**Hand-over note: visit to the coastal research institute**

They survey harbour works, platform legs and wrecks. Today that means divers, who get only minutes at depth. They want a tethered, remotely operated underwater vehicle with one working arm, flown by a pilot on their ship. We plan on one vehicle a year.

What they asked for:

- Work at 200 m in sea water down to -2 °C. On deck it may stand at 40 °C.
- An arm with six functions, grip included, that handles 20 kg at least 1.2 m from its shoulder.
- Hold its place in a current of 1.5 knots from ahead or abeam, and move up and down under power.
- Stay upright by itself, and float up slowly if power is lost.
- One picture that the pilot can steer and one fixed, with lights.

What it must fit:

- The ship supplies three phases at 1,000 V through the tether: 15 kW of rated drive power for propulsion and arm, and up to 4 kVA more for lights and electronics. Data and both pictures use the same tether.
- The deck space is 2.7 m long, 1.5 m wide and 1.7 m high, not counting arm, tether and lifting gear.
- The crane has one hook and may lift 1.5 t with this load.

They have a small workshop with a lathe, a mill and a welding set, and will do their own repairs. Bearings and seals should be sizes that they can order.

They can pay about 400,000 euros, without the ship's equipment. No tool or mould that needs a series to pay for itself fits into that.

We are a marine fabrication and machine shop with one qualified aluminium welder and two fitters. Welding hours are our bottleneck.

The designer's answer:

**What 200 m and 20 kg mean**

At 200 m the sea presses with 1,025 x 9.81 x 200 = 2.0 MPa. Every dry space must carry that, so I want few of them.

The arm must hold 20 kg straight out. I size it in air, which is harder than in water. With the grip 1.37 m from the shoulder pin, the load gives 20 x 9.81 x 1.37 = 269 N m. About 30 kg of arm at 0.6 m adds 177, so the shoulder needs about 445 N m.

In a 1.5 knot current (0.77 m/s), the drag at a coefficient of 1 is about 0.6 kN on 1.9 m² from ahead and 1.1 kN on 3.5 m² from abeam.

**Buoyancy above, machinery below**

Foam blocks would give safe buoyancy, but 200 m foam is costly to buy and shape. Tanks of rolled plate suit our trade and the price.

One tank of the same length and volume would need a diameter of 500 x √2 = 707 mm, and would cover the vertical thrusters. Two 500 mm tanks, 800 mm apart, leave a 300 mm gap for their water. Their parallel shells alone displace 2 x 0.39 m³, worth about 800 kg. With motor, housings and lead low in the frame, the vehicle should right itself.

The shell is 10 mm of 5052 aluminium: 2.0 x 500 / (2 x 10) = 50 MPa. Buckling matters more. With 2.6 E (t/D)^2.5 / (L/D), a bare 2,000 mm shell fails near 2.6 MPa, too close for a rolled tube that is never quite round. Five welded rings cut the longest bay to 460 mm and raise the figure to about 11 MPa, so yield then governs. The heads are spun over a mandrel. Their knuckles carry about 1.47 x 50 = 74 MPa, against 90 for soft 5052, before any thinning. The bow head is bolted, so that the tank can be inspected, and the sea presses its joint shut.

**An open frame that one welder can build**

Four rails of 48 x 6 mm tube are bent down at the stern. Twelve posts and the cross tubes are sawn and coped. Plates for shelves, seats and brackets are cut flat and welded in. 5052 needs no heat treatment after welding. A closed hull would cut drag, but would cost far more welding and hide everything that needs service.

Four lugs take a wire sling to the single hook. If two legs carry 1,300 kg with a dynamic factor of 2, each pulls about 18 kN. That is 18,000 / (39.5 x 15) = 30 MPa across a lug's eye. The legs also lean inward, and with a foot of the same 15 mm, 3.1 kN x 65 mm / 3,000 mm³ would add 67 MPa where the aft lugs are welded to their rails. The pull along the rails would add 12 kN x 65 mm / 16,000 mm³ = 49 MPa there, and the lift itself 11. Softened 5052 yields at about 90, so a corner of such a lug might give. The aft lugs are therefore milled from 30 mm plate and thinned to 15 only at the eye. At the foot the lean then adds 17 MPa, the pull 24 and the lift 5, and the eye's place 7.5 mm off the foot's middle adds 8: 54 in all. Just above the foot, 31 mm below the pin, the thin part carries 35 + 28 + 12 = 75. The lugs' welds need a proof load.

**One motor for six thrusters and an arm**

Separate electric thrusters would need six submerged motors and drives, and the arm would still want oil. One bought 15 kW motor with one pump serves both and costs less. The pump gives 55 l/min at 140 bar, or 12.8 kW.

Each thruster motor takes 12 cm³ x 1,200 rpm = 14.4 l/min. Six would need 86 l/min, so fewer than four can run flat out together. Holding against 1.1 kN from abeam takes 28.8 x √(1.1 / 1.9) = 22 l/min, and 0.4 kN downward another 14.

There are two thrusters each for ahead, sideways and vertical. The motors give 24 N m against an estimated 19.5 for a 300 mm propeller, with an estimated thrust of 0.95 kN. A pair of 7205 bearings takes that thrust, and a 6006 steadies the nose. Ducts and propellers are sand-cast, in A356 and bronze, since six ducts, and three propellers of each hand, pay for patterns but not for dies. Housings are turned from 6061 bar, shafts from 316.

**Oil that follows the sea's pressure**

Dry valve boxes would carry 2.0 x 280 x 120 = 67 kN on each lid. I fill boxes, thrusters, main motor and transformer with oil instead. Four spring-loaded compensators hold it about 0.35 bar above the sea. Their seals then work at that small difference, and a leak runs outward.

Only tanks, electronics, cameras, lamps and bought instruments stay dry. The electronics tube has a 13 mm wall: 2.0 x 274 / (2 x 13) = 21 MPa.

**Arm joints, one by one**

- **Swing:** a vane actuator gives 14 MPa x 50 mm x (45² - 25²)/2 mm² = 490 N m before friction. A 10° list asks for less than 100. Two 32008 taper bearings carry the arm's overhang, about 5 kN each.
- **Lift:** the same actuator laid sideways would have almost no margin over 445 N m. A 40 mm cylinder inside the upper arm pushes with 17.6 kN on a 70 mm lever. It gives about 1,200 N m with the arm level and 700 at both ends of travel.
- **Elbow:** load and forearm need about 215 N m. A 32 mm cylinder, pulling, gives 275 with the arm straight.
- **Wrist pitch:** load and hand need about 90 N m. A 58 mm vane actuator gives 129 before friction, and is rated at 100.
- **Wrist roll:** the same actuator size. A load held 0.2 m off the axis needs 39 N m.
- **Grip:** a 40 mm piston closes two stainless jaws through bronze links.

The links are milled from 6061 blocks, because one arm a year pays for no casting patterns. There are no brakes. Counterbalance valves lock the oil and yield at 160 bar if the arm strikes something.

**Hoses, leads and the tether**

Thrusters have 13 mm hoses, the arm 8 mm ones. The arm's lines run outside, with free loops over elbow and wrist, where they can be seen and replaced. Power and data leave the tether's termination at the stern for an oil-filled power box. In the oil-filled boxes, cables pass through glands of their own size to screw terminals; the dry electronics housing has plug connectors.

**Putting it together**

The frame is welded and painted first, then gets its lead and the first anodes. Next come the stern thrusters, valve packs and boxes, then the power unit and pressure housings, then the other thrusters. Lamps, cameras, arm and sonar follow. Sling, tanks and skids go on last. Each thruster housing has two screws of its own and stays in place when its motor comes off, but its oil must be drained.

**Check against the brief**

- **200 m at -2 °C:** to be tested. The tanks' knuckles have little to spare, so the heads' thickness must be worked out, thinning included, before plate is ordered. Every dry housing and both tanks need a pressure test, and the compensators a test with cold oil.
- **20 kg at 1.2 m:** met by calculation, at 1.37 m, for lift, elbow and pitch. The wrist pitch has the least to spare: its last 10 N m let the load's centre lie only 50 mm beyond the grip.
- **Six functions:** met.
- **1.5 knots:** to be tested. Each pair of thrusters should give about 1.9 kN against 0.6 and 1.1, but tether drag comes on top, and must first be worked out: from abeam only 0.8 kN is left for it.
- **Vertical movement:** met. The main motor lies under the aft vertical thruster and costs it an estimated sixth of its lift. That leaves about 1.7 kN against the 0.4 kN of spare buoyancy.
- **Upright and afloat:** to be tested in water, once the tilt under a loaded, outstretched arm is worked out. The displacement is estimated at 1.17 m³, which carries 1,200 kg. With seven lead slabs of 23 kg, 20 kg locked in the grip would cancel the roughly 20 kg of lift. So there are six: 23 kg less the 2 that a slab displaces gives those 20 kg back. Two of the six are bolted to one beam to port, ahead of the electronics, one above it and one below. That trims the vehicle as seven would, but for some 2 kg m lengthwise, or about a quarter of a degree. With an empty grip the vertical thrusters must hold down about 40 kg, and without power the vehicle then rises at about 0.5 m/s. At the full mass allowance of 1,300 kg it would sink, and lead would have to come off; taking off all six slabs would leave 26 kg of lift, or 6 with a full load, but no lead to level the vehicle with. So it must be weighed, and get longer tanks if it is too heavy.
- **Deck space:** met, at 2.41 x 1.30 x 1.47 m of 2.7 x 1.5 x 1.7.
- **Crane:** weight met, with a 1,300 kg allowance against 1.5 t, on one hook; the lugs' welds are to be tested.
- **Supply:** met, with a 15 kW motor and a 3 kVA transformer against 15 kW and 4 kVA.
- **Pictures and light:** met, with a camera on pan and tilt, a fixed one and four lamps.
- **Deck at 40 °C:** met for standing idle. The sea cools motor, oil and lamps, so it must not work on deck.
- **Repairs:** met for bearings and small O-rings. The largest O-rings and the vane actuators' moulded seals must be kept as spares; whether the institute can order them, or will accept that, is still to be asked. Before the electronics can be drawn forward out of their tube, the lead slab on top of the beam ahead of them must come off. The same two bolts hold the slab below, which must be propped first.
- **Price:** not costed, nor are the welding hours; both must be, against the 400,000 euros, before we quote. Plate tanks, one motor, sand castings and parts cut from stock serve it.

One weakness is left to the controller: the arm can reach the tanks' bow heads, the lower lamps and the bow end of the frame, and must be kept away from all three. Those limits aren't in the model yet, and must be set and tried before the first dive.

design.py (build123d, millimetres) builds the pieces and their assembly, and ends with product, the parts list, where each made piece names the folder of its shop programs. Its other words: bodies: what moves as one, the first standing still; joins: how the copies of a body hold; joints: a tree, each at 0 in the pose drawn; loops: pins that close a linkage; cables: drawn only; order: each copy with the way it comes from, and how far; show: about six seconds of the product at work; yearly: how many are made in a year; spec: the ratings, loads, sizes and flows of such a product; drives: what moves each axis; tools: tool points with their payload; balances: it walks, flies, swims or balances. Part 1 of 5:

FILE: design.py
"""A tethered underwater robot for 200 m: two buoyancy tanks on an open frame, six hydraulic thrusters and a six-function hydraulic arm."""

import math
from collections import defaultdict, namedtuple
from itertools import groupby

from build123d import *


FORE, AFT, PORT, STBD, UP, DOWN = (Vector(v) for v in ((1, 0, 0), (-1, 0, 0), (0, 1, 0), (0, -1, 0), (0, 0, 1), (0, 0, -1)))
X, Y, Z = FORE, PORT, UP
SIDES = (-1, 1)

# Screws: coarse pitch, clearance hole, cap head, key, hexagon across flats, hexagon head, nut, lock nut's collar
Metric = namedtuple("Metric", "pitch clear head key flats hex_head nut collar")
METRIC = {3: Metric(0.5, 3.4, 5.5, 2.5, 5.5, 2, 2.4, 1), 4: Metric(0.7, 4.5, 7, 3, 7, 2.8, 3.2, 1.8), 5: Metric(0.8, 5.5, 8.5, 4, 8, 3.5, 4.7, 1.5),
          6: Metric(1, 6.6, 10, 5, 10, 4, 5.2, 1.8), 8: Metric(1.25, 9, 13, 6, 13, 5.3, 6.8, 2.4), 10: Metric(1.5, 11, 16, 8, 16, 6.4, 8.4, 3),
          12: Metric(1.75, 13.5, 18, 10, 18, 7.5, 10.8, 3.6), 16: Metric(2, 17.5, 24, 14, 24, 10, 14.8, 4.8)}
JOURNAL, SEAT_FIT, DOWEL_FIT, HUB_PLAY = 0.012, 0.02, 0.02, 0.04  # a bearing's shaft k6 and housing N7, a dowel's tight hole, a hub that slips on
FINE = 1.5
TINY_PORT, SMALL_PORT, LARGE_PORT, SUCTION_PORT, GLAND, PLUG = 10, 14, 22, 27, 16, 12
PORT_THREAD = {TINY_PORT: (1, 8), PLUG: (FINE, 12), SMALL_PORT: (FINE, 12), GLAND: (FINE, 12), LARGE_PORT: (FINE, 14), SUCTION_PORT: (2, 16)}  # DIN 3852: pitch, length of the stud
SPOT_D, SPOT_DEPTH = {TINY_PORT: 17, SMALL_PORT: 23}, 1.2  # the flat that a fitting seals on, where the wall is round
STUD_LENGTH = {TINY_PORT: 25, SMALL_PORT: 24, LARGE_PORT: 38, SUCTION_PORT: 44}
GLAND_LENGTH = {GLAND: 22, LARGE_PORT: 32}
PAD_LEAD, LEAD, SIGNAL_LEAD, LAMP_LEAD, TRUNK, FEED, MAIN_FEED = 4, 5, 6, 8, 10, 12, 16  # cables; each has a gland of its own size
HOSE, THRUSTER_HOSE, MAIN_HOSE, SUCTION_HOSE = 8, 13, 20, 26

# Frame: x to the bow, y to port
TUBE_D, TUBE_WALL = 48, 6
TUBE_R = TUBE_D / 2
TOP_Z = 900
LOW_Z = 44
OUTER_Y, INNER_Y = 560, 205
BAY_Y = (OUTER_Y + INNER_Y) / 2
STERN_X, BEND_R = -1075, 160
POSTS_X = (-600, 230, 845)
BOW_X = POSTS_X[-1] + TUBE_R + 3
RAIL_CAP_T = 3
COPE_LAND, DRAIN_D, DRAIN_AT = 10, 6, 70
FRONT_CROSS_X, AFT_CROSS_X, TETHER_Z = 785, -540, 400
BRACE_D, BRACE_WALL, BRACE_SLOT, BRACE_SLOT_W = 25, 3, 56, 6.2
GUSSET_W, GUSSET_H, GUSSET_T = 76, 92, 6
AFT_BRACE_TOP, AFT_BRACE_ANGLE, AFT_BRACE_L = (-546, 824), 52, 890
FORE_BRACE_TOP, FORE_BRACE_ANGLE, FORE_BRACE_L = (776, 822), 62, 800
BEAM_W, BEAM_H, BEAM_L = 40, 40, 2 * OUTER_Y + TUBE_D  # solid, so that bolts can be drawn tight through it
BEAMS_X = (-895, -500, -320, -100, 80, 525, 780)
BEAM_Z = LOW_Z + TUBE_R
DECK_Z = BEAM_Z + BEAM_H
SKID_X, SKID_W, SKID_T, SKID_BOLTS_X = (-920, 860), 60, LOW_Z - TUBE_R, (-730, -210, 300, 640)
SHELF_TUBE_Z, SHELF_T, SHELF_W, SHELF_X = 495, 10, 290, (-660, POSTS_X[-1] + TUBE_R)
SHELF_Z = SHELF_TUBE_Z + TUBE_R + SHELF_T
PLATE_T = 10
SEAT_W, SEAT_L, SEAT_Z = 90, OUTER_Y - INNER_Y - TUBE_D, TOP_Z + PLATE_T / 2
TAB_T, TAB_R, TAB_W, TAB_REACH, TAB_L, TAB_HOLE, TAB_SCREWS = 8, 38, 60, 80, 105, 28, 26
SONAR_REACH = 175  # the sonar hangs ahead of posts and lamps, and its beam passes under the tanks
LUG_T, LUG_R, LUG_BASE, LUG_Z, LUG_BOLT = 15, 28, 80, 965, 16
LUG_FOOT_T, LUG_FOOT_H = 2 * LUG_T, 50  # an aft lug stands alone, and its leg's inward lean bends it at the foot
LUG_Y = INNER_Y - TUBE_R - LUG_T / 2
BOW_LUG_TAIL = 330  # a bow lug stands between two posts, and is drawn out into a girder beside its rail
APEX_X, APEX_Z, BRIDLE_SPREAD, ROPE_D = 45, 1675, 665, 14
FORK_T, FORK_GAP = 10, LUG_T + 1
TETHER_LUG_REACH = 70

# Buoyancy tanks
TANK_D, TANK_Y, TANK_Z = 500, 400, 1195
TANK_R = TANK_D / 2
TANK_WALL = 10
SHELL_X, SHELL_L = -940, 2000
CROWN_R, KNUCKLE_R, SKIRT = TANK_D, 60, 40
CROWN_ANGLE = math.asin((TANK_R - KNUCKLE_R) / (CROWN_R - KNUCKLE_R))
HEAD_DEPTH = CROWN_R - TANK_WALL - (CROWN_R - KNUCKLE_R) * math.cos(CROWN_ANGLE) + SKIRT  # inside, from the crown to the rim
RING_D = TANK_D - 2 * TANK_WALL - 0.4
STIFFENER_BORE, STIFFENER_T, STIFFENER_CUT, STIFFENERS_X = 400, 12, 3, (-600, -300, 0, 300, 600)
SEAL_RING_T, SEAL_RING_BORE, REGISTER_D, REGISTER_H, REGISTER_PLAY = 17, 410, 430, 3, 0.3  # bore and register
TANK_SEAL_BORE, TANK_SEAL_CORD, TANK_GROOVE_W, TANK_GROOVE_DEPTH = 445, 7, 9.5, 5.6
HEAD_LUG_W, HEAD_LUG_R, HEAD_LUGS = 28, 265, (45, 135, 225, 315)
VENT_AT, VENT_D, VENT_H, VENT_HOLE = 30, 20, 24, 16
BOSSES_X, BOSS_ANGLE, BOSS_D, BOSS_T, BOSS_HOLE = (-852, 975), 14, 50, 5, 25
SIDE_PLUG_X, SIDE_PLUG_ANGLE = 1000, 125
FEET_X, FOOT_L, FOOT_T, FOOT_CHEEK_T, FOOT_CHEEK_W, PAD_T = (-600, 600), 260, 8, 6, 56, 2
FOOT_BOLTS = [(a * 28, b * 95) for a in SIDES for b in SIDES]
FOOT_Z = SEAT_Z + PAD_T + FOOT_T
FOOT_WEB_W = FOOT_L - 2 * FOOT_CHEEK_T
FOOT_H = TANK_Z - FOOT_Z - math.sqrt(TANK_R**2 - (FOOT_WEB_W / 2) ** 2)

SURGE_X, SURGE_Y, SURGE_Z = -636, 385, 597
HEAVE_X = (-300, 300)
SWAY_OFFSET, SWAY_Z = 230, 285
SWAY_FOOT, SWAY_RIB_W, SWAY_RIB_H = 85, 120, 210
BRIDGE_X, BRIDGE_H = 50, 50  # a heave thruster hangs from two bars that stand on edge in its jet
MOUNT_W, MOTOR_PCD, POD_SPIGOT_D, POD_SPIGOT_L = 130, 100, 64, 9
MOUNT_HOLE = POD_SPIGOT_D + 0.3
POD_FLANGE_D, POD_FLANGE_T, POD_D, POD_NOSE_D, POD_L, POD_BORE = 116, 16, 76, 68, 216, 44
HUB_D, HUB_Z, HUB_L, HUB_PCD, HUB_FLANGE_T = 96, 167, 38, 82, 12
THRUST_BEARING, THRUST_Z = (25, 52, 15), 14  # 7205
NOSE_BEARING, NOSE_BEARING_Z = (30, 55, 13), 178  # 6006
FACE_SEAL_Z, FACE_SEAT_T, FACE_SEAT_D = 202, 8, 52
BORE_CLIP_RISE, BORE_CLIP = 3, {52: (2, 2.15), 55: (2, 2.15), 72: (2.5, 2.65)}  # DIN 472: thickness, groove's width
BORE_CLIP_T, BORE_CLIP_W = BORE_CLIP[THRUST_BEARING[1]]
POD_PORTS_Z, OIL_MOTOR_PILOT_L = (60, 115), 10.5
THRUST_END = THRUST_Z + 2 * THRUST_BEARING[2]
PROP_D, PROP_PITCH, PROP_BLADES, PROP_HUB_D, PROP_HUB_L, PROP_Z, PROP_BORE = 300, 210, 4, 60, 60, 250, 25  # 0.95 kN for 19.5 N m at 1200 rpm
BLADE = ((24, 12, 9), (49, 24, 8.5), (74, 37, 8), (99, 47, 7), (124, 49, 6), (139, 40, 5), (148, 22, 4.5))  # radius, half width, thickness
BLADE_EDGE, BLADE_ROOT_R = 3.5, 2.5
KEY_W, KEY_H, KEY_L, KEY_DEPTH, KEY_HUB_DEPTH = 8, 7, 40, 4, 3.3  # DIN 6885
SHAFT_L, TANG_W, TANG_L, TANG_LEAD_IN, PROP_WASHER_T = 310, 8.2, 8, 1, 6
DUCT_D, DUCT_Z, DUCT_L, DUCT_THROAT, DUCT_EXIT, DUCT_TAIL = 344, 150, 200, 304, 311, 327
DUCT_PARTING = HUB_Z + HUB_L / 2
STRUT_CHORD, STRUT_T, STRUT_EDGE = 30, 10, 6
GRILLE_T, GRILLE_BAR, GRILLE_RINGS, GRILLE_RIM, GRILLE_SPOKES, GRILLE_PCD = 4, 4, (100, 208), (316, 340), 8, 328
OIL_MOTOR_FLANGE_W, OIL_MOTOR_FLANGE_T, OIL_MOTOR_D, OIL_MOTOR_END, OIL_MOTOR_TAILS, OIL_MOTOR_TAIL = 86, 12, 80, -112, 22, 34

# Pressure housings and power unit
CAN_D, CAN_BORE, CAN_SEAT = 274, 248, 250
CAN_R = CAN_D / 2
CAN_MOUTH, CAN_LEAD_IN = 253, 4  # a cone of 20 degrees that takes the O-rings in
LONG_CAN_L, SHORT_CAN_L = 700, 280
CAP_T, CAP_SPIGOT, CAP_PCD, CAP_PORT_PCD, CAP_GROOVES, CAP_GROOVE_W, CAP_GROOVE_D, CAP_CORD = 20, 30, 262, 170, (5, 17), 7, 241.5, 5.3
DRAINS_PCD = 92
CRADLE_W, CRADLE_LOW, CRADLE_T, U_BOLT_D, U_BOLT_THREAD = 190, 15, 20, 10, 40
CAN_Z = DECK_Z + CRADLE_LOW + CAN_R
U_BOLT_R, U_BOLT_LEG = CAN_R + U_BOLT_D / 2, CAN_Z - BEAM_Z + 14
ELECTRONICS_X, TRANSFORMER_X, RESERVOIR_X, MOTOR_X = 140, -550, 130, -70  # the face that carries the port cap, or the bell housing
MOTOR_L, MOTOR_PCD_B14, MOTOR_PILOT, MOTOR_SHAFT = 540, 215, 180, 42
BELL_L, BELL_FLANGE_D, BELL_FLANGE_T, BELL_D, BELL_BORE = 130, 250, 18, 180, 120
PUMP_PILOT, PUMP_BOLTS, PUMP_FLANGE_T, PUMP_L, PUMP_SHAFT = 101.6, 146, 14, 180, 25  # SAE B two-bolt flange
BELL_PORTS_Z, BELL_O_RINGS = (50, 90), (186, 107)
TRAY_L, TRAY_W, TRAY_H, TRAY_T, TRAY_BEND, TRAY_DROP, TRAY_SCREWS = 610, 120, 52, 3, 3, 34, 45
TRAY_FLOOR_W, DISC_D, DISC_T = 176, 247, 10
CARD_L, CARD_W, CARD_T, CARD_POSTS, STANDOFF_L = 160, 100, 1.6, [(a * 74, b * 44) for a in SIDES for b in SIDES], 10  # Eurocard
CARD_PLUGS, CARD_OUTPUTS = {"supply": (-40, 42), "inputs": (73, 14), "bus": (73, -16), "ship": (73, -31)}, [(-73, 27.5 - 11 * k) for k in range(6)]
PICTURE_PLUGS = {"camera 1": (-36, -22), "camera 2": (-36, -36), "sonar": (22, -22), "video 1": (8, -22), "video 2": (8, -36), "sonar line": (22, -39)}  # on the processor card only
PROCESSOR_POSTS = [*CARD_POSTS, (-5, -44)]  # a fifth takes the push on the coaxial jacks
PLUG_H, FAN_H, DATA_FAN = 9, 45, (40, -31)  # a header, and where the cores of a trunk and of the data cable fan out above it
CARDS_AT, SUPPLY_AT, RELAY_AT = (95, 205, 315), 450, 555
CARDS_POSTS = (PROCESSOR_POSTS, CARD_POSTS, CARD_POSTS)
STANDOFFS = [(x, y + at) for at, posts in zip(CARDS_AT, CARDS_POSTS) for x, y in posts]
SUPPLY_SCREWS, RELAY_SCREWS = [(a * 58.5, b * 38.5) for a in SIDES for b in SIDES], 24
FUSE_X, TRIP_X, FUSE_SCREWS, TRAY_EARTH = 58, -58, 22, (76, 520)

# Valve packs, junction boxes and the rest of what stands on the shelves
BOX_L, BOX_W, BOX_WALL, BOX_FLOOR, BOX_CORNER, POCKET_CORNER = 280, 120, 14, 12, 10, 11
VALVE_ROOM, DECK_T, WIRING_ROOM, DECK_SLOT = 88, 8, 40, ((-115, 115), (18, 42))
COVER_DECK = VALVE_ROOM + DECK_T
COVER_H, JUNCTION_H, MANIFOLD_H, LID_T = COVER_DECK + WIRING_ROOM, 70, 86, 10
GASKET_SHEET, GASKET_T = 3, 2.5  # free, and as squeezed
EARTH_INSIDE, EARTH_OUTSIDE_Z, EARTH_REACH = (-105, -30), 16, 30
LID_SCREWS = [(x, b * 53) for x in (-120, 0, 120) for b in SIDES]
TIE_ROD_L, TIE_ROD_PROUD = 170, 9  # six hold lid and cover down on a manifold
BOX_FEET = [(a * 112, b * 52) for a in SIDES for b in SIDES]
VALVES_X, VALVE_Y = [-100 + 40 * k for k in range(6)], -12
# A valve's mounting face is ISO 4401-02-01: four ports of 4.5 and four M5, here from the middle of the pattern
VALVE_PORTS, VALVE_PORT_D = {"P": (9, 0), "T": (-9, 0), "A": (0, -7.7), "B": (0, 7.7)}, 4.5
VALVE_SCREWS, VALVE_O_RING = ((-11.25, -12), (11.25, -12), (12, 12), (-12, 12)), 6
VALVE_W, VALVE_BODY_H, VALVE_H, VALVE_MOTOR_Y, VALVE_PLUG_Y, VALVE_PLUG_H, HOLDING_H = 36, 30, 56, 33, 40, 8, 30
A_DEPTH, B_DEPTH, GALLERY_DEPTH, GALLERIES_Y, GALLERY_D, WORK_D = 38, 52, 66, {"P": VALVE_Y + 18, "T": VALVE_Y - 18}, 12, 6
COVER_GLANDS_X, SIGNAL_GLANDS_X, POWER_GLANDS_X = (-75, -30, 30, 75), [-90 + 30 * k for k in range(7)], (-60, 60)
STRIP_L, STRIP_WIDTH, STRIP_H, STRIP_PITCH, STRIP_SCREWS, TERMINAL_Z, BOX_PORT_Z = 226, 24, 22, 15, 106, 15, 42
THRUSTER_PACK_X, RELIEF_X, FILTER_X = -150, 150, 300
POWER_BOX_X, ARM_PACK_X, SIGNAL_BOX_X = -270, 85, 650
COMPENSATORS = [(x, side * BAY_Y + b * 79) for x, side in ((465, -1), (430, 1)) for b in SIDES]
BLOCK_SCREWS = 25
COMP_D, COMP_BORE, COMP_BASE_H, COMP_FLOOR, COMP_PCD, COMP_CAN_D, COMP_CAN_H, COMP_FLANGE_T, COMP_TOP_T = 132, 100, 95, 8, 120, 110, 184, 10, 8
COMP_PORTS_Z = (20, 48, 76)  # hose, fill coupling, vent valve
DIAPHRAGM_T, DIAPHRAGM_FOLD, COMP_PISTON_D, COMP_PISTON_H, COMP_PISTON_FLOOR, COMP_PISTON_Z = 2, 46, 90, 90, 5, 94  # at the middle of 170 mm of stroke, 1.2 l
SPRING_D, SPRING_WIRE, SPRING_COILS, SPRING_FREE = 77, 5, 12, 375  # 0.2 bar when empty, 0.5 when full
SPRING_SEAT_D, SPRING_SEAT = SPRING_D + 0.2, 3
SPRING_L = COMP_BASE_H + DIAPHRAGM_T + COMP_CAN_H - COMP_TOP_T - COMP_PISTON_Z - COMP_PISTON_FLOOR
WEIGHT_L, WEIGHT_W, WEIGHT_H, WEIGHT_BOLTS = 260, 175, 45, 108

# Cameras, lamps and the pan-and-tilt head
POD_OUTSIDE, POD_INSIDE, POD_BACK, CAMERA_L, LAMP_L = 76, 58, 18, 160, 84
WINDOW_D, WINDOW_T, WINDOW_CLEAR, BEZEL_D, BEZEL_THREAD, BEZEL_LIP = 66, 12, 54, 86, 12, 5
MODULE_SOCKET, WINDOW_PROUD, WINDOW_GROOVE, MODULE_GAP = 6, 0.3, 3, 2.5
MODULE_Z = POD_BACK + MODULE_GAP
UPPER_LAMP_Z, LOWER_LAMP_Z, FIXED_CAMERA_Z = 678, 190, 790
ROTATOR_D, ROTATOR_L, ROTATOR_SCREWS, PAN_Y, TILT_DROP, TILT_BACK = 76, 111, 18, -375, 80, 70
BRACKET_T, BRACKET_BEND, BRACKET_W, CAMERA_BACK, CAMERA_SIDE = 5, 8, 72, 78, 52

# Arm: each link has x along it, y across and z up
SWING_X, ARM_SHELF_Z, ARM_SHELF_T, ARM_SHELF_X, ARM_KNEE = 1010, 408, 20, (800, 1112), 140
BASE_PCD, BASE_FLANGE_D, BASE_FLANGE_T, BASE_PILOT, BASE_COVER_T, BASE_COVER_PCD = 160, 190, 16, 100, 8, 84
SHOULDER_L, UPPER_L, FORE_L = 120, 550, 450
LIFT_POSE, ELBOW_POSE, PITCH_POSE, JAW_POSE = -7, -14, -45, 12
LIFT_RANGE, ELBOW_RANGE, SWING_RANGE, PITCH_RANGE, ROLL_RANGE, JAW_OPEN = (-60, 50), (-120, 0), 60, 90, 135, 33
Vane = namedtuple("Vane", "bore hub length outside bearing rear front spigot vane fillet pcd screw dowel dowel_l pin out seal drain")
SWING = Vane(90, 50, 50, 140, (40, 68, 19), 28, 34, 14, 14, 10.5, 116, 10, 10, 65, 12, 70, 72, 10)
WRIST = Vane(58, 30, 30, 90, (20, 42, 15), 21, 30, 10, 8, 6.5, 76, 6, 6, 40, 8, 21, 52, 6)
SPIGOT_L, SEAL_H, SEAL_RISE, STOP_ANGLE, PORT_ANGLE = 10, 5, 8, 36, 30
OVERRUN, OIL_WAY_W = 3, 8  # degrees past its range at which the swing's or the pitch's vane lands on its stop, and the slot in each horn of that stop
LIP_SEAL_W, SEAL_CLIP_AT, DRAIN_PORT_Z, DRAIN_CROSS_D = 7, 2, 15, 3
VANE_GAP, STOP_GAP, SHIM_T = 0.15, 0.03, 0.5  # at each end of vane and stop; the front shim is picked to centre the vane, the rear one to leave the bearings 0.02 to 0.05 of play
STRIP_SLOT_W, STRIP_W, VANE_SLOT, STOP_SLOT, STRIP_SQUEEZE = 4, 3, 3, 2, 0.45
CORD, CORD_GROOVE_W, CORD_GROOVE_DEPTH, THIN_CORD = 2.5, 3.4, 2, 1.5
FACE_GROOVE = {CORD: (CORD_GROOVE_W, CORD_GROOVE_DEPTH), THIN_CORD: (2.1, 1.2)}
CIRCLIP = {20: (19, 1.2, 4), 25: (23.9, 1.2, 4.4), 40: (37.5, 1.75, 6)}  # DIN 471: groove, thickness, lugs
POT_FLANGE_D, POT_SCREWS, POT_SHAFT, POT_L, POT_O_RING, COVER_O_RING = 60, 26.5, 6, 28, 44, 71
POT_ZEROING, POT_COUPLING_D, POT_COUPLING_L, POT_SLOT_W, POT_SLOT_DEPTH = 10, 16, 7, 4, 3  # degrees each way in the flange's slots; the coupling, and the slot that takes its tongue
LINK_W, FORK_W, UPPER_W, NOSE_R = 60, 64, 90, 34
TURRET_GAP, TURRET_H, TURRET_BACK, TURRET_PIN_Z, TURRET_SLOT_X = 12, 60, 34, 28, 70
LIFT_PIN, ELBOW_PIN, BUSH_WALL, BUSH_FLANGE_T = 25, 20, 3, 1.8
LIFT_LEVER, LIFT_ANCHOR, UPPER_BELLY, WEB_X, WEB_Z, CHANNEL_END, EYE_SLOT_END = 70, (400, -8), 10, (45, 450), 24, 384, 430
ELBOW_LEVER, ELBOW_LEVER_ANGLE, ELBOW_ANCHOR, ANCHOR_W, ANCHOR_L, ANCHOR_SCREWS = 65, 138, (62, 110), 44, 120, [(x, b * 13) for x in (60, 135) for b in SIDES]
ANCHOR_SLOT, ANCHOR_PIN_X, ANCHOR_PIN_PLAY, RAM_LOCK_L, PIVOT_LOCK_L, PIN_FLAT, PIN_FLAT_W = 22, 97, 0.06, 8, 16, 1.5, 10
# Pins that are driven in and stay: diameter and length; one end is knurled
DRIVEN_PINS, KNURL_L = {"Swing cross pin": (12, 60), "Wrist cross pin": (8, 60), "Anchor pin": (12, 24), "Jaw pin": (10, 40), "Link pin": (10, 24), "Piston pin": (10, 22)}, 4
FORE_ROOT_R, FORE_TIP_H, FORE_SLOT_X, FORE_POCKET_X, FORE_WALL, EAR_T, EAR_L = 32, 28, 22, (50, 345), 8, 12, 85
RAM_NECK = 1.5  # pin diameters from an eye to its barrel
Ram = namedtuple("Ram", "bore rod tube stroke closed barrel pin bush eye_w ports tails")
LIFT_RAM = Ram(40, 25, 50, 120, 338, 289, 20, 23, 25, -Z, Y)  # the ends of each stroke are the joint's stops
ELBOW_RAM = Ram(32, 18, 42, 115, 443, 205, 16, 18, 20, Y, -X)
CHEEK_T, CHEEK_R, CHEEK_L, CHEEK_SCREWS, WRIST_FOOT_T, HUB_GAP = 20, 30, 66, 18, 12, 2
REBATE, REBATE_LIP, REBATE_PLAY = 3, 6, 0.15
# Gripper: z along the hand, x the way that it opens
GRIP_D, GRIP_L, GRIP_BORE, GRIP_FLOOR, GRIP_ROD, GRIP_PCD = 72, 69, 40, 27, 25, 52
PALM_D, PALM_T, PALM_L, PALM_W = 84, 14, 48, 40
GUIDE_Z, GUIDE_W, GUIDE_T, WIPER_Z, WIPER_H = -8.5, 5.6, 1.5, 8, 4  # the rod's seal lies between its guide band and its wiper
JAW_PIVOT, JAW_LEVER, JAW_T, JAW_L, JAW_GRIP, JAW_SLOT, JAW_SLOT_END, JAW_PIN, PAD_THICK = (104, 24), (26, -5), 24, 100, 85, 12.4, 44, 10, 2
GRIP_LINK_L, GRIP_LINK_W, GRIP_LINK_T, PISTON_T, PISTON_ROD_L, PISTON_NOSE, JAW_HUB_R = 40, 20, 6, 17.5, 66, 11, 11  # the piston lands on the palm with the jaws open


# ---------------------------------------------------------------- Features

Bore = namedtuple("Bore", "kind at along d depth through pitch")


def drilled(at, along, d, depth, through=True):
    return Bore("drill", Vector(at), Vector(along), d, depth, through, 0)


def reamed(at, along, d, depth, through=True):
    return Bore("ream", Vector(at), Vector(along), d, depth, through, 0)


def tapped(at, along, d, depth, through=False, pitch=None):
    return Bore("tap", Vector(at), Vector(along), d, depth, through, pitch or METRIC[d].pitch)


def clear(at, along, screw, depth):
    return drilled(at, along, METRIC[screw].clear, depth)


def port_thread(at, along, d):
    """The blind thread that takes a fitting's stud."""
    pitch, stud = PORT_THREAD[d]
    return tapped(at, along, d, stud + 1.5 * pitch + 0.25, pitch=pitch)


def round_port(at, out, wall, d=TINY_PORT):
    """A port in a round wall: spot face, thread, and the drilling behind it unless the thread runs through."""
    seat, left = Vector(at) - out * SPOT_DEPTH, wall - SPOT_DEPTH + 1
    face, thread = Bore("spot", Vector(at), -out, SPOT_D[d], SPOT_DEPTH, False, 0), port_thread(seat, -out, d)
    return [face, thread, drilled(seat, -out, 4, left)] if drill_depth(thread) + 2 < left else [face, thread._replace(depth=left, through=True)]


def drill_depth(hole):
    """How deep a blind hole's drill cuts at its full diameter."""
    return hole.depth + {"tap": 2 * hole.pitch, "ream": 1, "drill": 0}[hole.kind]


def drill_size(hole):
    return hole.d - {"tap": hole.pitch, "ream": 0.2, "drill": 0}[hole.kind]


def rod(at, along, d, length):
    return Solid.make_cylinder(d / 2, length, Plane(origin=at, z_dir=along))


def cutter(hole):
    """The room of a hole; a blind one ends in its drill's point."""
    if hole.kind == "spot":
        return rod(hole.at - hole.along, hole.along, hole.d, hole.depth + 1)
    r, tip, deep = hole.d / 2, drill_size(hole) / 2, drill_depth(hole)
    if hole.through:
        return rod(hole.at - hole.along * 0.5, hole.along, hole.d, hole.depth + 1)
    rows = [(0, -0.5), (r, -0.5), (r, hole.depth), *([(tip, hole.depth), (tip, deep)] if tip < r else []), (0, deep + 0.6 * tip)]
    half = Face(Wire.make_polygon([(x, 0, z) for x, z in rows]))
    return Plane(origin=hole.at, z_dir=hole.along).location * Solid.revolve(half, 360, Axis.Z)


def sink(holes):
    """Cuts holes into the piece in hand."""
    if holes:
        add([cutter(hole) for hole in holes], mode=Mode.SUBTRACT)


def polar(r, degrees, z=0):
    return Vector(r * math.cos(math.radians(degrees)), r * math.sin(math.radians(degrees)), z)


def circle_of(d, count, z=0, first=0):
    return [polar(d / 2, first + 360 * k / count, z) for k in range(count)]


def half_section(rows):
    """Radius and z of a turned outline whose rows are (diameter, z) or (diameter, z, chamfer)."""
    corners, points = [Vector(row[0] / 2, row[1]) for row in rows], []
    for k, row in enumerate(rows):
        near = (corners[k - 1], corners[(k + 1) % len(rows)])
        points += [corners[k] + (other - corners[k]).normalized() * row[2] for other in near] if len(row) > 2 else [corners[k]]
    return [(p.X, p.Y) for p in points]


def outline(points, plane=Plane.XY, radii=None):
    """A closed sketch through points; radii rounds the corners that it names by number."""
    with BuildSketch(plane, mode=Mode.PRIVATE) as sketch:
        with BuildLine():
            Polyline(*points, close=True)
        make_face()
        for k, r in (radii or {}).items():
            fillet(sketch.vertices().sort_by_distance(points[k])[0], r)
    return sketch.sketch


def turn(rows):
    """Revolves a turned outline about z into the piece in hand."""
    revolve(outline(half_section(rows), Plane.XZ), Axis.Z)


def tangent(a, ra, b, rb):
    """Where the line that touches two circles, on the left of a to b, meets each."""
    a, b = Vector(a), Vector(b)
    way = math.degrees(math.atan2((b - a).Y, (b - a).X) + math.acos((ra - rb) / (b - a).length))
    return a + polar(ra, way), b + polar(rb, way)


def hull(a, ra, b, rb):
    """The sketch of two circles and the lines that touch both."""
    with BuildSketch(mode=Mode.PRIVATE) as sketch:
        with BuildLine():
            (p, q), (r, s), way = tangent(a, ra, b, rb), tangent(b, rb, a, ra), (Vector(b) - Vector(a)).normalized()
            Line(p, q)
            ThreePointArc(q, Vector(b) + way * rb, r)
            Line(r, s)
            ThreePointArc(s, Vector(a) - way * ra, p)
        make_face()
    return sketch.sketch


def hexagon(flats, z, height):
    return Solid.extrude(outline([tuple(p)[:2] for p in circle_of(flats / math.cos(math.pi / 6), 6)], Plane.XY.offset(z)).face(), Z * height)


def block(x, y, z):
    """A box between the given limits."""
    return Solid.make_box(x[1] - x[0], y[1] - y[0], z[1] - z[0], Plane(origin=(x[0], y[0], z[0])))


def span(size):
    return -size / 2, size / 2


def ring_rows(bore, outside, height, z=0):
    return [(bore, z), (outside, z), (outside, z + height), (bore, z + height)]


def face_groove(bore, cord, z, into):
    """The room of an O-ring in the face at z; it squeezes the cord by a fifth."""
    width, depth = FACE_GROOVE[cord]
    return rod(Z * z, into, bore + 2 * width, depth) - rod(Z * z, into, bore, depth)


def groove(d, floor, z, width):
    """Rows of a groove in a turned outline, from z on; a negative width runs the other way."""
    return [(d, z), (floor, z), (floor, z + width), (d, z + width)]


# ---------------------------------------------------------------- Frame

RAIL_PATH = [(BOW_X, 0, TOP_Z), (STERN_X, 0, TOP_Z), (STERN_X, 0, LOW_Z), (BOW_X, 0, LOW_Z)]
RAIL_HOLES = [clear((x, 0, LOW_Z + TUBE_R), DOWN, 8, TUBE_D) for x in SKID_BOLTS_X]


def make_rail():
    with BuildPart() as rail:
        with BuildLine():
            FilletPolyline(*RAIL_PATH, radius=BEND_R)
        with BuildSketch(Plane.YZ.offset(BOW_X)):
            with Locations((0, TOP_Z)):
                Circle(TUBE_R)
                Circle(TUBE_R - TUBE_WALL, mode=Mode.SUBTRACT)
        sweep()
        sink(RAIL_HOLES)
    return rail.part


def make_rail_cap():
    with BuildPart() as cap:
        turn(ring_rows(DRAIN_D, TUBE_D, RAIL_CAP_T))
    return cap.part


def drain_holes(length):
    """A post has a second one at its top, to let the air out."""
    return [drilled((x, 0, TUBE_R), DOWN, DRAIN_D, TUBE_D) for x in (DRAIN_AT, length - DRAIN_AT)[:1 + (length == POST_L)]]


def coped_tube(length):
    """A tube along x between two others that stand along z, length apart; the frame floods through its drain holes."""
    with BuildPart() as tube:
        with BuildSketch(Plane.YZ.offset(COPE_LAND)):
            Circle(TUBE_R)
            Circle(TUBE_R - TUBE_WALL, mode=Mode.SUBTRACT)
        extrude(amount=length - 2 * COPE_LAND)
        with Locations((0, 0), (length, 0)):
            Cylinder(TUBE_R, 2 * TUBE_D, mode=Mode.SUBTRACT)
        sink(drain_holes(length))
    return tube.part


POST_L, SIDE_CROSS_L, MIDDLE_CROSS_L = TOP_Z - LOW_Z, OUTER_Y - INNER_Y, 2 * INNER_Y


def make_post():
    return coped_tube(POST_L)


def make_side_cross_tube():
    return coped_tube(SIDE_CROSS_L)


def make_middle_cross_tube():
    return coped_tube(MIDDLE_CROSS_L)


def brace(length):
    """A tube along x whose slotted ends straddle the gussets."""
    with BuildPart() as tube:
        with BuildSketch(Plane.YZ):
            Circle(BRACE_D / 2)
            Circle(BRACE_D / 2 - BRACE_WALL, mode=Mode.SUBTRACT)
        extrude(amount=length)
        with BuildSketch():
            with Locations((0, 0), (length, 0)):
                SlotOverall(2 * BRACE_SLOT, BRACE_SLOT_W)
        extrude(amount=BRACE_D, both=True, mode=Mode.SUBTRACT)
    return tube.part


def make_aft_brace():
    return brace(AFT_BRACE_L)


def make_fore_brace():
    return brace(FORE_BRACE_L)


def make_gusset():
    corners = [(0, 0), (GUSSET_W, 0), (GUSSET_W, GUSSET_H - 36), (GUSSET_W - 36, GUSSET_H), (0, GUSSET_H)]
    with BuildPart() as gusset:
        extrude(outline(corners), GUSSET_T, dir=Z)
    return gusset.part


BEAM_HOLES = [clear((0, bay + side * y, BEAM_H), DOWN, U_BOLT_D, BEAM_H) for bay in (-BAY_Y, 0, BAY_Y) for y in (U_BOLT_R, WEIGHT_BOLTS) for side in SIDES]


def make_deck_beam():
    with BuildPart() as beam:
        with BuildSketch(Plane.XZ):
            with Locations((0, BEAM_H / 2)):
                Rectangle(BEAM_W, BEAM_H)
        extrude(amount=BEAM_L / 2, both=True)
        sink(BEAM_HOLES)
    return beam.part


SKID_HOLES, SKID_SINK_D = [clear((x, 0, 0), UP, 8, SKID_T) for x in SKID_BOLTS_X], 18


def make_skid():
    (aft, fore), rise = SKID_X, SKID_T / 2
    with BuildPart() as skid:
        extrude(outline([(aft + rise, 0), (fore - rise, 0), (fore + rise, SKID_T), (aft - rise, SKID_T)], Plane.XZ), SKID_W / 2, both=True)
        with Locations(*[Location(hole.at, (180, 0, 0)) for hole in SKID_HOLES]):
            CounterSinkHole(METRIC[8].clear / 2, SKID_SINK_D / 2, SKID_T, 90)
    return skid.part


def plate(sketch, thickness, holes=()):
    """A flat piece cut from plate, with its holes."""
    with BuildPart() as piece:
        extrude(sketch, thickness, dir=Z)
        sink(holes)
    return piece.part


def oblong(x, y, r=0):
    return outline([(x[0], y[0]), (x[1], y[0]), (x[1], y[1]), (x[0], y[1])], radii=dict.fromkeys(range(4), r) if r else None)


def shelf_holes(side, boxes, blocks, ways):
    """Screw holes for what stands on a shelf, and ways for cables."""
    top = Z * SHELF_T
    holes = [clear(top + (x + u, v, 0), DOWN, 8, SHELF_T) for x in boxes for u, v in BOX_FEET]
    holes += [clear(top + (x + b * BLOCK_SCREWS, 0, 0), DOWN, 8, SHELF_T) for x in blocks for b in SIDES]
    holes += [tapped(top + (x, y - side * BAY_Y, 0) + p, DOWN, 5, SHELF_T, True) for x, y in COMPENSATORS if y * side > 0 for p in circle_of(COMP_PCD, 4, first=45)]
    return holes + [drilled(top + (x, y, 0), DOWN, d, SHELF_T) for x, y, d in ways]


STARBOARD_SHELF_HOLES = shelf_holes(-1, [THRUSTER_PACK_X], [RELIEF_X, FILTER_X], [(-470, 0, 170), (705, 0, 200), (RELIEF_X, 0, 30), (340, 79, 56), (340, -79, 56)])
SHELF_EARTH = tapped((POWER_BOX_X, BOX_W / 2 + EARTH_REACH, SHELF_T), DOWN, 4, SHELF_T, True)
PORT_SHELF_HOLES = [*shelf_holes(1, [POWER_BOX_X, ARM_PACK_X, SIGNAL_BOX_X], [], [(-510, 0, 140), (310, 0, 110)]), SHELF_EARTH]


def make_starboard_shelf():
    return plate(oblong(SHELF_X, span(SHELF_W), 10), SHELF_T, STARBOARD_SHELF_HOLES)


def make_port_shelf():
    return plate(oblong(SHELF_X, span(SHELF_W), 10), SHELF_T, PORT_SHELF_HOLES)


MOTOR_BOLTS, POD_BOLTS = circle_of(MOTOR_PCD, 4, 0, 45), circle_of(MOTOR_PCD, 2, 0, 90)  # the pod's own two hold it while its motor is off
MOUNT_HOLES = [drilled(Z * PLATE_T, DOWN, MOUNT_HOLE, PLATE_T)] + [clear(p + Z * PLATE_T, DOWN, 8, PLATE_T) for p in MOTOR_BOLTS + POD_BOLTS]


def make_surge_pylon():
    return plate(oblong(span(MOUNT_W), (SHELF_Z - SURGE_Z, SEAT_Z - PLATE_T - SURGE_Z)), PLATE_T, MOUNT_HOLES)


def make_heave_bridge():
    under, end = TUBE_R + PLATE_T, INNER_Y + TUBE_R / 2
    half = [(140, under), (INNER_Y - TUBE_R, 0), (end, 0), (end, under + 16), (110, under + BRIDGE_H)]
    with BuildPart() as bridge:
        with BuildSketch():
            add(outline([*half, *[(-x, y) for x, y in reversed(half)]]))
            with Locations((-INNER_Y, 0), (INNER_Y, 0)):
                Circle(TUBE_R, mode=Mode.SUBTRACT)
        extrude(amount=PLATE_T)
    return bridge.part


def make_heave_mount():
    with BuildPart() as mount:
        Cylinder(MOUNT_W / 2, PLATE_T, align=(Align.CENTER, Align.CENTER, Align.MIN))
        sink(MOUNT_HOLES)
    return mount.part


def make_sway_bracket():
    low, r, post = DECK_Z - SWAY_Z, MOUNT_W / 2, SWAY_OFFSET + 12
    corners = [(-SWAY_FOOT, low), (40, low), (40, low + 60), (post, low + 130), (post, r), (-SWAY_FOOT, r)]
    return plate(outline(corners, radii={2: 30, 5: 30}), PLATE_T, MOUNT_HOLES)


def make_sway_rib():
    return plate(outline([(0, 0), (SWAY_RIB_W, 0), (SWAY_RIB_W, 15), (20, SWAY_RIB_H), (0, SWAY_RIB_H)]), PLATE_T)


SEAT_HOLES = [clear((x, y + TANK_Y - BAY_Y, PLATE_T), DOWN, 12, PLATE_T) for x, y in FOOT_BOLTS]


def make_tank_seat():
    return plate(oblong(span(SEAT_W), span(SEAT_L)), PLATE_T, SEAT_HOLES)


def make_cradle():
    with BuildPart() as cradle:
        with BuildSketch():
            Rectangle(CRADLE_W, CRADLE_LOW + 36, align=(Align.CENTER, Align.MIN))
            with Locations((0, CRADLE_LOW + CAN_R)):
                Circle(CAN_R, mode=Mode.SUBTRACT)
        extrude(amount=CRADLE_T)
    return cradle.part


def make_u_bolt():
    with BuildPart() as bolt:
        with BuildLine(Plane.YZ):
            Line((U_BOLT_R, -U_BOLT_LEG), (U_BOLT_R, 0))
            CenterArc((0, 0), U_BOLT_R, 0, 180)
            Line((-U_BOLT_R, 0), (-U_BOLT_R, -U_BOLT_LEG))
        with BuildSketch(Plane.XY.offset(-U_BOLT_LEG)):
            with Locations((0, U_BOLT_R)):
                Circle(U_BOLT_D / 2)
        sweep()
    return bolt.part


LIFTING_LUG_HOLES = [drilled(Z * LUG_T, DOWN, LUG_BOLT + 0.5, LUG_T)]


def make_lifting_lug():
    """It is milled from plate as thick as its foot; only the eye is thinned, to fit the sling's fork."""
    low = TOP_Z - 16 - LUG_Z
    step = low + LUG_FOOT_H
    with BuildPart() as lug:
        with BuildSketch():
            with BuildLine():
                Polyline((-LUG_R, 0), (-LUG_BASE / 2, low + 36), (-LUG_BASE / 2, low), (LUG_BASE / 2, low), (LUG_BASE / 2, low + 36), (LUG_R, 0))
                ThreePointArc((LUG_R, 0), (0, LUG_R), (-LUG_R, 0))
            make_face()
        extrude(amount=LUG_FOOT_T)
        extrude(outline([(step, LUG_T), (LUG_BASE, LUG_T), (LUG_BASE, LUG_BASE), (step, LUG_BASE)], Plane.YZ, {0: 6}), LUG_BASE, both=True, mode=Mode.SUBTRACT)
        sink(LIFTING_LUG_HOLES)
    return lug.part


def make_bow_lug():
    """It is welded along the rail, over the front cross tube and to the bow post."""
    pin_x, rail = APEX_X + BRIDLE_SPREAD, TOP_Z - LUG_Z
    low, nose, tube = rail - 16, POSTS_X[2] + TUBE_R - pin_x, FRONT_CROSS_X - pin_x
    corners = [(-BOW_LUG_TAIL, low), (nose, low), (nose, rail + TUBE_R), (tube + TUBE_R, 16), (0, 16), (-80, -10), (-BOW_LUG_TAIL, rail + 20)]
    with BuildPart() as lug:
        with BuildSketch():
            add(outline(corners, radii={3: 30}))
            Circle(LUG_R)
            with Locations((tube, rail - TUBE_R)):
                SlotCenterToCenter(TUBE_D, TUBE_D, rotation=90, mode=Mode.SUBTRACT)
        extrude(amount=LUG_T)
        sink(LIFTING_LUG_HOLES)
    return lug.part


def make_tether_lug():
    with BuildPart() as lug:
        with BuildSketch():
            add(hull((0, 0), LUG_R, (TETHER_LUG_REACH - 10, 0), 38))
            with Locations((TETHER_LUG_REACH, 0)):
                Circle(TUBE_R, mode=Mode.SUBTRACT)
                Rectangle(100, 100, align=(Align.MIN, Align.CENTER), mode=Mode.SUBTRACT)
        extrude(amount=LUG_T)
        sink(LIFTING_LUG_HOLES)
    return lug.part


TAB_HOLES = [drilled(Z * TAB_T, DOWN, TAB_HOLE, TAB_T)] + [clear((0, b * TAB_SCREWS, TAB_T), DOWN, 6, TAB_T) for b in SIDES]


def tab(length):
    with BuildPart() as piece:
        with BuildSketch():
            with BuildLine():
                Polyline((0, TAB_R), (length, TAB_W / 2), (length, -TAB_W / 2), (0, -TAB_R))
                ThreePointArc((0, -TAB_R), (-TAB_R, 0), (0, TAB_R))
            make_face()
        extrude(amount=TAB_T)
        sink(TAB_HOLES)
    return piece.part


def make_instrument_tab():
    return tab(TAB_L)


def make_sonar_tab():
    return tab(TAB_L - TAB_REACH + SONAR_REACH)


ARM_SHELF_HOLES = [tapped(p, DOWN, 12, ARM_SHELF_T, True) for p in circle_of(BASE_PCD, 6, ARM_SHELF_T)] + [reamed(Z * ARM_SHELF_T, DOWN, BASE_PILOT, ARM_SHELF_T)]


def make_arm_shelf():
    aft, fore, half = ARM_SHELF_X[0] - SWING_X, ARM_SHELF_X[1] - SWING_X, INNER_Y - TUBE_R
    corners = [(aft, -half), (0, -half), (fore, -70), (fore, 70), (0, half), (aft, half)]
    return plate(outline(corners, radii=dict.fromkeys(range(1, 5), 30)), ARM_SHELF_T, ARM_SHELF_HOLES)


def make_arm_knee():
    return plate(outline([(-20, 0), (-20, -ARM_KNEE), (20, -ARM_KNEE), (ARM_KNEE + 10, -15), (ARM_KNEE + 10, 0)]), PLATE_T)


# ---------------------------------------------------------------- Tanks: z along the tank, x up

SHELL_HOLES = [drilled(polar(TANK_R, BOSS_ANGLE, x - SHELL_X), -polar(1, BOSS_ANGLE), BOSS_HOLE, TANK_WALL + 1) for x in BOSSES_X]
SIDE_PLUG = tapped(polar(TANK_R, SIDE_PLUG_ANGLE, SIDE_PLUG_X - SHELL_X), -polar(1, SIDE_PLUG_ANGLE), TINY_PORT, TANK_WALL, True, PORT_THREAD[TINY_PORT][0])
BOW_HEAD_HOLES = [drilled((TANK_R, 0, HEAD_DEPTH - VENT_AT), -X, VENT_HOLE, TANK_WALL + 1)]


def make_tank_shell():
    with BuildPart() as shell:
        turn(ring_rows(TANK_D - 2 * TANK_WALL, TANK_D, SHELL_L))
        sink([*SHELL_HOLES, SIDE_PLUG])
    return shell.part


def head_line(out):
    """Crown's middle, a point on the crown, its edge, a point on the knuckle, its end and the rim; out from the head's inside."""
    crown, knuckle = CROWN_R - TANK_WALL + out, KNUCKLE_R - TANK_WALL + out
    on_crown = [(crown * math.sin(a), CROWN_R - TANK_WALL - crown * math.cos(a)) for a in (0, CROWN_ANGLE / 2, CROWN_ANGLE)]
    on_knuckle = [(TANK_R - KNUCKLE_R + knuckle * math.sin(a), HEAD_DEPTH - SKIRT - knuckle * math.cos(a)) for a in ((CROWN_ANGLE + math.pi / 2) / 2, math.pi / 2)]
    return on_crown + on_knuckle + [(TANK_R - TANK_WALL + out, HEAD_DEPTH)]


def tank_head(holes):
    inside, outside = head_line(0), head_line(TANK_WALL)
    with BuildPart() as head:
        with BuildSketch(Plane.XZ):
            with BuildLine():
                for line in (inside, outside):
                    ThreePointArc(*line[:3])
                    ThreePointArc(*line[2:5])
                    Line(*line[4:])
                Line(inside[0], outside[0])
                Line(inside[-1], outside[-1])
            make_face()
        revolve(axis=Axis.Z)
        sink(holes)
    return head.part


def make_stern_head():
    return tank_head([])


def make_bow_head():
    return tank_head(BOW_HEAD_HOLES)


def make_stiffening_ring():
    """It is sprung shut past its own ends to go into the rolled shell and jacked out against it; then its cut is welded too."""
    with BuildPart() as ring:
        turn(ring_rows(STIFFENER_BORE, RING_D, STIFFENER_T))
        add(block((-TANK_R, 0), span(STIFFENER_CUT), (0, STIFFENER_T)), mode=Mode.SUBTRACT)
    return ring.part


HEAD_LUG_HOLES = [clear(polar(HEAD_LUG_R, angle, SEAL_RING_T), DOWN, 8, SEAL_RING_T) for angle in HEAD_LUGS]


def tank_flange(thickness):
    """A ring with four lugs that is welded to the rim of shell or head, and faced afterwards."""
    with BuildPart() as ring:
        with BuildSketch():
            Circle(TANK_R)
            with PolarLocations(HEAD_LUG_R - HEAD_LUG_W / 2, len(HEAD_LUGS), HEAD_LUGS[0]):
                SlotCenterToCenter(HEAD_LUG_W, HEAD_LUG_W)
            Circle(SEAL_RING_BORE / 2, mode=Mode.SUBTRACT)
        extrude(amount=thickness)
    return ring.part


def make_head_ring():
    with BuildPart() as ring:
        add(tank_flange(SEAL_RING_T))
        turn(ring_rows(SEAL_RING_BORE, REGISTER_D - REGISTER_PLAY, REGISTER_H, SEAL_RING_T))
        sink(HEAD_LUG_HOLES)
    return ring.part


def make_seal_ring():
    with BuildPart() as ring:
        add(tank_flange(SEAL_RING_T))
        add(rod(Z * SEAL_RING_T, DOWN, REGISTER_D, REGISTER_H + 0.5), mode=Mode.SUBTRACT)
        with BuildSketch(Plane.XY.offset(SEAL_RING_T)):
            Circle(TANK_SEAL_BORE / 2 + TANK_GROOVE_W)
            Circle(TANK_SEAL_BORE / 2, mode=Mode.SUBTRACT)
        extrude(amount=-TANK_GROOVE_DEPTH, mode=Mode.SUBTRACT)
        sink(HEAD_LUG_HOLES)
    return ring.part


def boss_rows(hole, d, height):
    """A boss that is set into the tank's wall."""
    return [(0, -TANK_WALL), (hole - 0.2, -TANK_WALL, 0.5), (hole - 0.2, 0), (d, 0), (d, height, 1), (0, height)]


VENT_BOSS, TEST_BOSS = boss_rows(VENT_HOLE, VENT_D, VENT_H), boss_rows(BOSS_HOLE, BOSS_D, BOSS_T)
VENT_BOSS_HOLES = [port_thread(Z * VENT_H, DOWN, PLUG), drilled(Z * VENT_H, DOWN, 6, VENT_H + TANK_WALL)]
TEST_BOSS_HOLES = [tapped(Z * BOSS_T, DOWN, PLUG, BOSS_T + TANK_WALL, True, FINE)]


def turned(rows, holes=()):
    """A turned piece, with its holes."""
    with BuildPart() as piece:
        turn(rows)
        sink(holes)
    return piece.part


def make_vent_boss():
    return turned(VENT_BOSS, VENT_BOSS_HOLES)


def make_test_boss():
    return turned(TEST_BOSS, TEST_BOSS_HOLES)


def make_foot_plate():
    return plate(oblong(span(SEAT_W), span(FOOT_L), 6), FOOT_T, [clear((x, y, FOOT_T), DOWN, 12, FOOT_T) for x, y in FOOT_BOLTS])


def make_foot_pad():
    return plate(oblong(span(SEAT_W), span(FOOT_L), 6), PAD_T, [clear((x, y, PAD_T), DOWN, 12, PAD_T) for x, y in FOOT_BOLTS])


def make_foot_web():
    with BuildPart() as web:
        with BuildSketch():
            Rectangle(FOOT_WEB_W, FOOT_H - 3, align=(Align.CENTER, Align.MIN))
            with Locations((0, TANK_Z - FOOT_Z)):
                Circle(TANK_R, mode=Mode.SUBTRACT)
        extrude(amount=FOOT_T)
    return web.part


def make_foot_cheek():
    return plate(oblong(span(FOOT_CHEEK_W), (0, FOOT_H)), FOOT_CHEEK_T)


# ---------------------------------------------------------------- Thrusters

NOSE_SEAT = NOSE_BEARING[1] - SEAT_FIT
THRUSTER_HOUSING = [(THRUST_BEARING[1], -POD_SPIGOT_L, 1), (POD_SPIGOT_D, -POD_SPIGOT_L, 1), (POD_SPIGOT_D, 0),
                    (POD_FLANGE_D, 0, 1), (POD_FLANGE_D, POD_FLANGE_T), (POD_D, POD_FLANGE_T), (POD_D, HUB_Z - HUB_FLANGE_T),
                    (HUB_D, HUB_Z - HUB_FLANGE_T), (HUB_D, HUB_Z, 1), (POD_NOSE_D - 0.05, HUB_Z), (POD_NOSE_D - 0.05, POD_L, 1), (NOSE_SEAT, POD_L, 1),
                    *groove(NOSE_SEAT, NOSE_BEARING[1] + BORE_CLIP_RISE, FACE_SEAL_Z + FACE_SEAT_T, BORE_CLIP_W)[::-1],
                    (NOSE_SEAT, NOSE_BEARING_Z - 1), (POD_BORE, NOSE_BEARING_Z - 1), (POD_BORE, THRUST_END), (THRUST_BEARING[1], THRUST_END),
                    *groove(THRUST_BEARING[1], THRUST_BEARING[1] + BORE_CLIP_RISE, THRUST_Z, -BORE_CLIP_W)]
POD_PORTS = [round_port((0, side * POD_D / 2, z), Y * side, (POD_D - POD_BORE) / 2) for side, z in zip(SIDES, POD_PORTS_Z)]
THRUSTER_HOUSING_HOLES = [*[tapped(p, Z, 8, POD_FLANGE_T, True) for p in MOTOR_BOLTS + POD_BOLTS], *[tapped(p, -Z, 6, HUB_FLANGE_T, True) for p in circle_of(HUB_PCD, 4, HUB_Z, 45)]]


def make_thruster_housing():
    return turned(THRUSTER_HOUSING, sum(POD_PORTS, THRUSTER_HOUSING_HOLES))

def clip_groove(d, z, way):
    """Rows of a circlip's groove whose loaded wall is at z and which lies on that way."""
    floor, width = CIRCLIP[round(d)][0], CIRCLIP[round(d)][1] + 0.1
    return groove(d, floor, min(z, z + way * width), width)


PROP_SEAT = (PROP_Z - PROP_HUB_L / 2, PROP_Z + PROP_HUB_L / 2 - 4)
REAR_JOURNAL, NOSE_JOURNAL = THRUST_BEARING[0] + JOURNAL, NOSE_BEARING[0] + JOURNAL
PROPELLER_SHAFT = [(0, 0), (REAR_JOURNAL, 0, 1), *clip_groove(REAR_JOURNAL, THRUST_Z, -1), (REAR_JOURNAL, THRUST_END), (32, THRUST_END, 0.5), (32, NOSE_BEARING_Z - 10),
                   (36, NOSE_BEARING_Z - 10, 0.5), (36, NOSE_BEARING_Z, 0.5), (NOSE_JOURNAL, NOSE_BEARING_Z), (NOSE_JOURNAL, PROP_SEAT[0], 0.5), (PROP_BORE - 0.02, PROP_SEAT[0]),
                   (PROP_BORE - 0.02, PROP_SEAT[1], 0.5), *groove(16, 13, PROP_SEAT[1], 4)[1:], (16, SHAFT_L, 1.5), (0, SHAFT_L)]
KEYWAY_W, TANG_SLOT_W = KEY_W - 0.02, TANG_W + 0.2  # P9, and room for the motor's tang
PROPELLER_WASHER = [(16.2, 0, 0.5), (50, 0, 0.5), (50, PROP_WASHER_T, 2), (16.2, PROP_WASHER_T, 0.5)]


def make_propeller_washer():
    return turned(PROPELLER_WASHER)


def make_propeller_shaft():
    with BuildPart() as shaft:
        turn(PROPELLER_SHAFT)
        with BuildSketch(Plane.YZ):
            SlotCenterToCenter(2 * TANG_L, TANG_SLOT_W, rotation=90)
        extrude(amount=PROP_BORE, both=True, mode=Mode.SUBTRACT)
        with BuildSketch(Plane.YZ.offset(PROP_BORE / 2 - KEY_DEPTH)):
            with Locations((0, PROP_Z)):
                SlotOverall(KEY_L, KEYWAY_W, rotation=90)
        extrude(amount=KEY_H, mode=Mode.SUBTRACT)
    return shaft.part


DUCT_BORE = reamed(Z * HUB_Z, Z, POD_NOSE_D, HUB_L)
DUCT_HOLES = [clear(p, Z, 6, HUB_L) for p in circle_of(HUB_PCD, 4, HUB_Z, 45)]
GRILLE_SCREWS = [tapped(p, Z, 5, 10) for p in circle_of(GRILLE_PCD, 4, DUCT_Z, 45)]


def duct_casting():
    """Nozzle, struts and hub; all lean away from the parting."""
    outer, inner, tail = DUCT_D / 2, DUCT_THROAT / 2, DUCT_Z + DUCT_L
    with BuildPart() as duct:
        with BuildSketch(Plane.XZ):
            with BuildLine():
                Polyline((inner + 5, DUCT_Z + 6), (inner, DUCT_PARTING), (DUCT_EXIT / 2, tail), (DUCT_TAIL / 2, tail), (outer, DUCT_PARTING), (outer - 1, DUCT_Z + 6))
                ThreePointArc((outer - 1, DUCT_Z + 6), (outer - 8, DUCT_Z), (inner + 5, DUCT_Z + 6))
            make_face()
        revolve(axis=Axis.Z)
        turn([(0, HUB_Z), (HUB_D, HUB_Z), (HUB_D + 2, DUCT_PARTING), (HUB_D, HUB_Z + HUB_L), (0, HUB_Z + HUB_L)])
        section = [(b * w / 2, DUCT_PARTING + b * z * STRUT_CHORD / 2) for b in SIDES for w, z in ((STRUT_EDGE, -1), (STRUT_T, 0), (STRUT_EDGE, 1))]
        for plane in (Plane.YZ, Plane.XZ):
            extrude(outline(section, plane), inner + 10, both=True)
    return duct.part


def make_duct():
    with BuildPart() as duct:
        add(duct_casting())
        sink([DUCT_BORE, *DUCT_HOLES, *GRILLE_SCREWS])
    return duct.part


GRILLE_HOLES = [clear(p, DOWN, 5, GRILLE_T) for p in circle_of(GRILLE_PCD, 4, GRILLE_T, 45)]


def make_grille():
    """It keeps the slack bridle out of a heave thruster"""
    inner, outer = GRILLE_RINGS[0] / 2 + 1, GRILLE_RIM[0] / 2 + 1
    with BuildPart() as grille:
        with BuildSketch():
            for bore, outside in (GRILLE_RIM, *[(d, d + 2 * GRILLE_BAR) for d in reversed(GRILLE_RINGS)]):
                Circle(outside / 2)
                Circle(bore / 2, mode=Mode.SUBTRACT)
            with PolarLocations((inner + outer) / 2, GRILLE_SPOKES):
                Rectangle(outer - inner, GRILLE_BAR)
        extrude(amount=GRILLE_T)
        sink(GRILLE_HOLES)
    return grille.part


def blade_slope(r):
    return PROP_PITCH / (2 * math.pi * r)


def blade_section(r, half, thick):
    """A lens with round edges, across the radius and turned to the pitch."""
    chord = Vector(0, 1, blade_slope(r))
    plane, end, edge = Plane((r, 0, 0), chord, X), half * chord.length - BLADE_EDGE / 2, BLADE_EDGE / 2
    arcs = [[plane.from_local_coords((side * u, side * v)) for u, v in arc] for side in SIDES for arc in (((-end, edge), (0, thick / 2), (end, edge)), ((end, edge), (end + edge, 0), (end, -edge)))]
    return Wire([Edge.make_three_point_arc(*arc) for arc in arcs])


def propeller_casting():
    blade = Solid.make_loft([blade_section(*row) for row in BLADE])
    with BuildPart() as propeller:
        Cylinder(PROP_HUB_D / 2, PROP_HUB_L, rotation=(0, 0, 45))
        with PolarLocations(0, PROP_BLADES):
            add(blade)
        fillet([edge for edge in propeller.edges().filter_by(GeomType.BSPLINE) if abs(math.hypot((edge @ 0.5).X, (edge @ 0.5).Y) - PROP_HUB_D / 2) < 0.05], BLADE_ROOT_R)
    return propeller.part


def make_right_propeller():
    with BuildPart() as piece:
        add(propeller_casting())
        Hole(PROP_BORE / 2)
        add(block((0, PROP_BORE / 2 + KEY_HUB_DEPTH), span(KEY_W), span(PROP_HUB_L)), mode=Mode.SUBTRACT)
    return piece.part


def make_left_propeller():
    with BuildPart() as piece:
        add(make_right_propeller())
        mirror(about=Plane.XZ, mode=Mode.REPLACE)
    return piece.part


def tail(at, along, d, length):
    """A cable's boss on a bought unit, or a hose's end that is screwed to it by a swivel nut."""
    add(rod(Vector(at) - along * 3, along, d, length + 3))
    add(rod(Vector(at) + along * (length - 8), along, 0.6 * d, 9), mode=Mode.SUBTRACT)


TACHO_AT, CASE_DRAIN_AT = Vector(0, 28, OIL_MOTOR_END), Vector(0, -28, OIL_MOTOR_END)
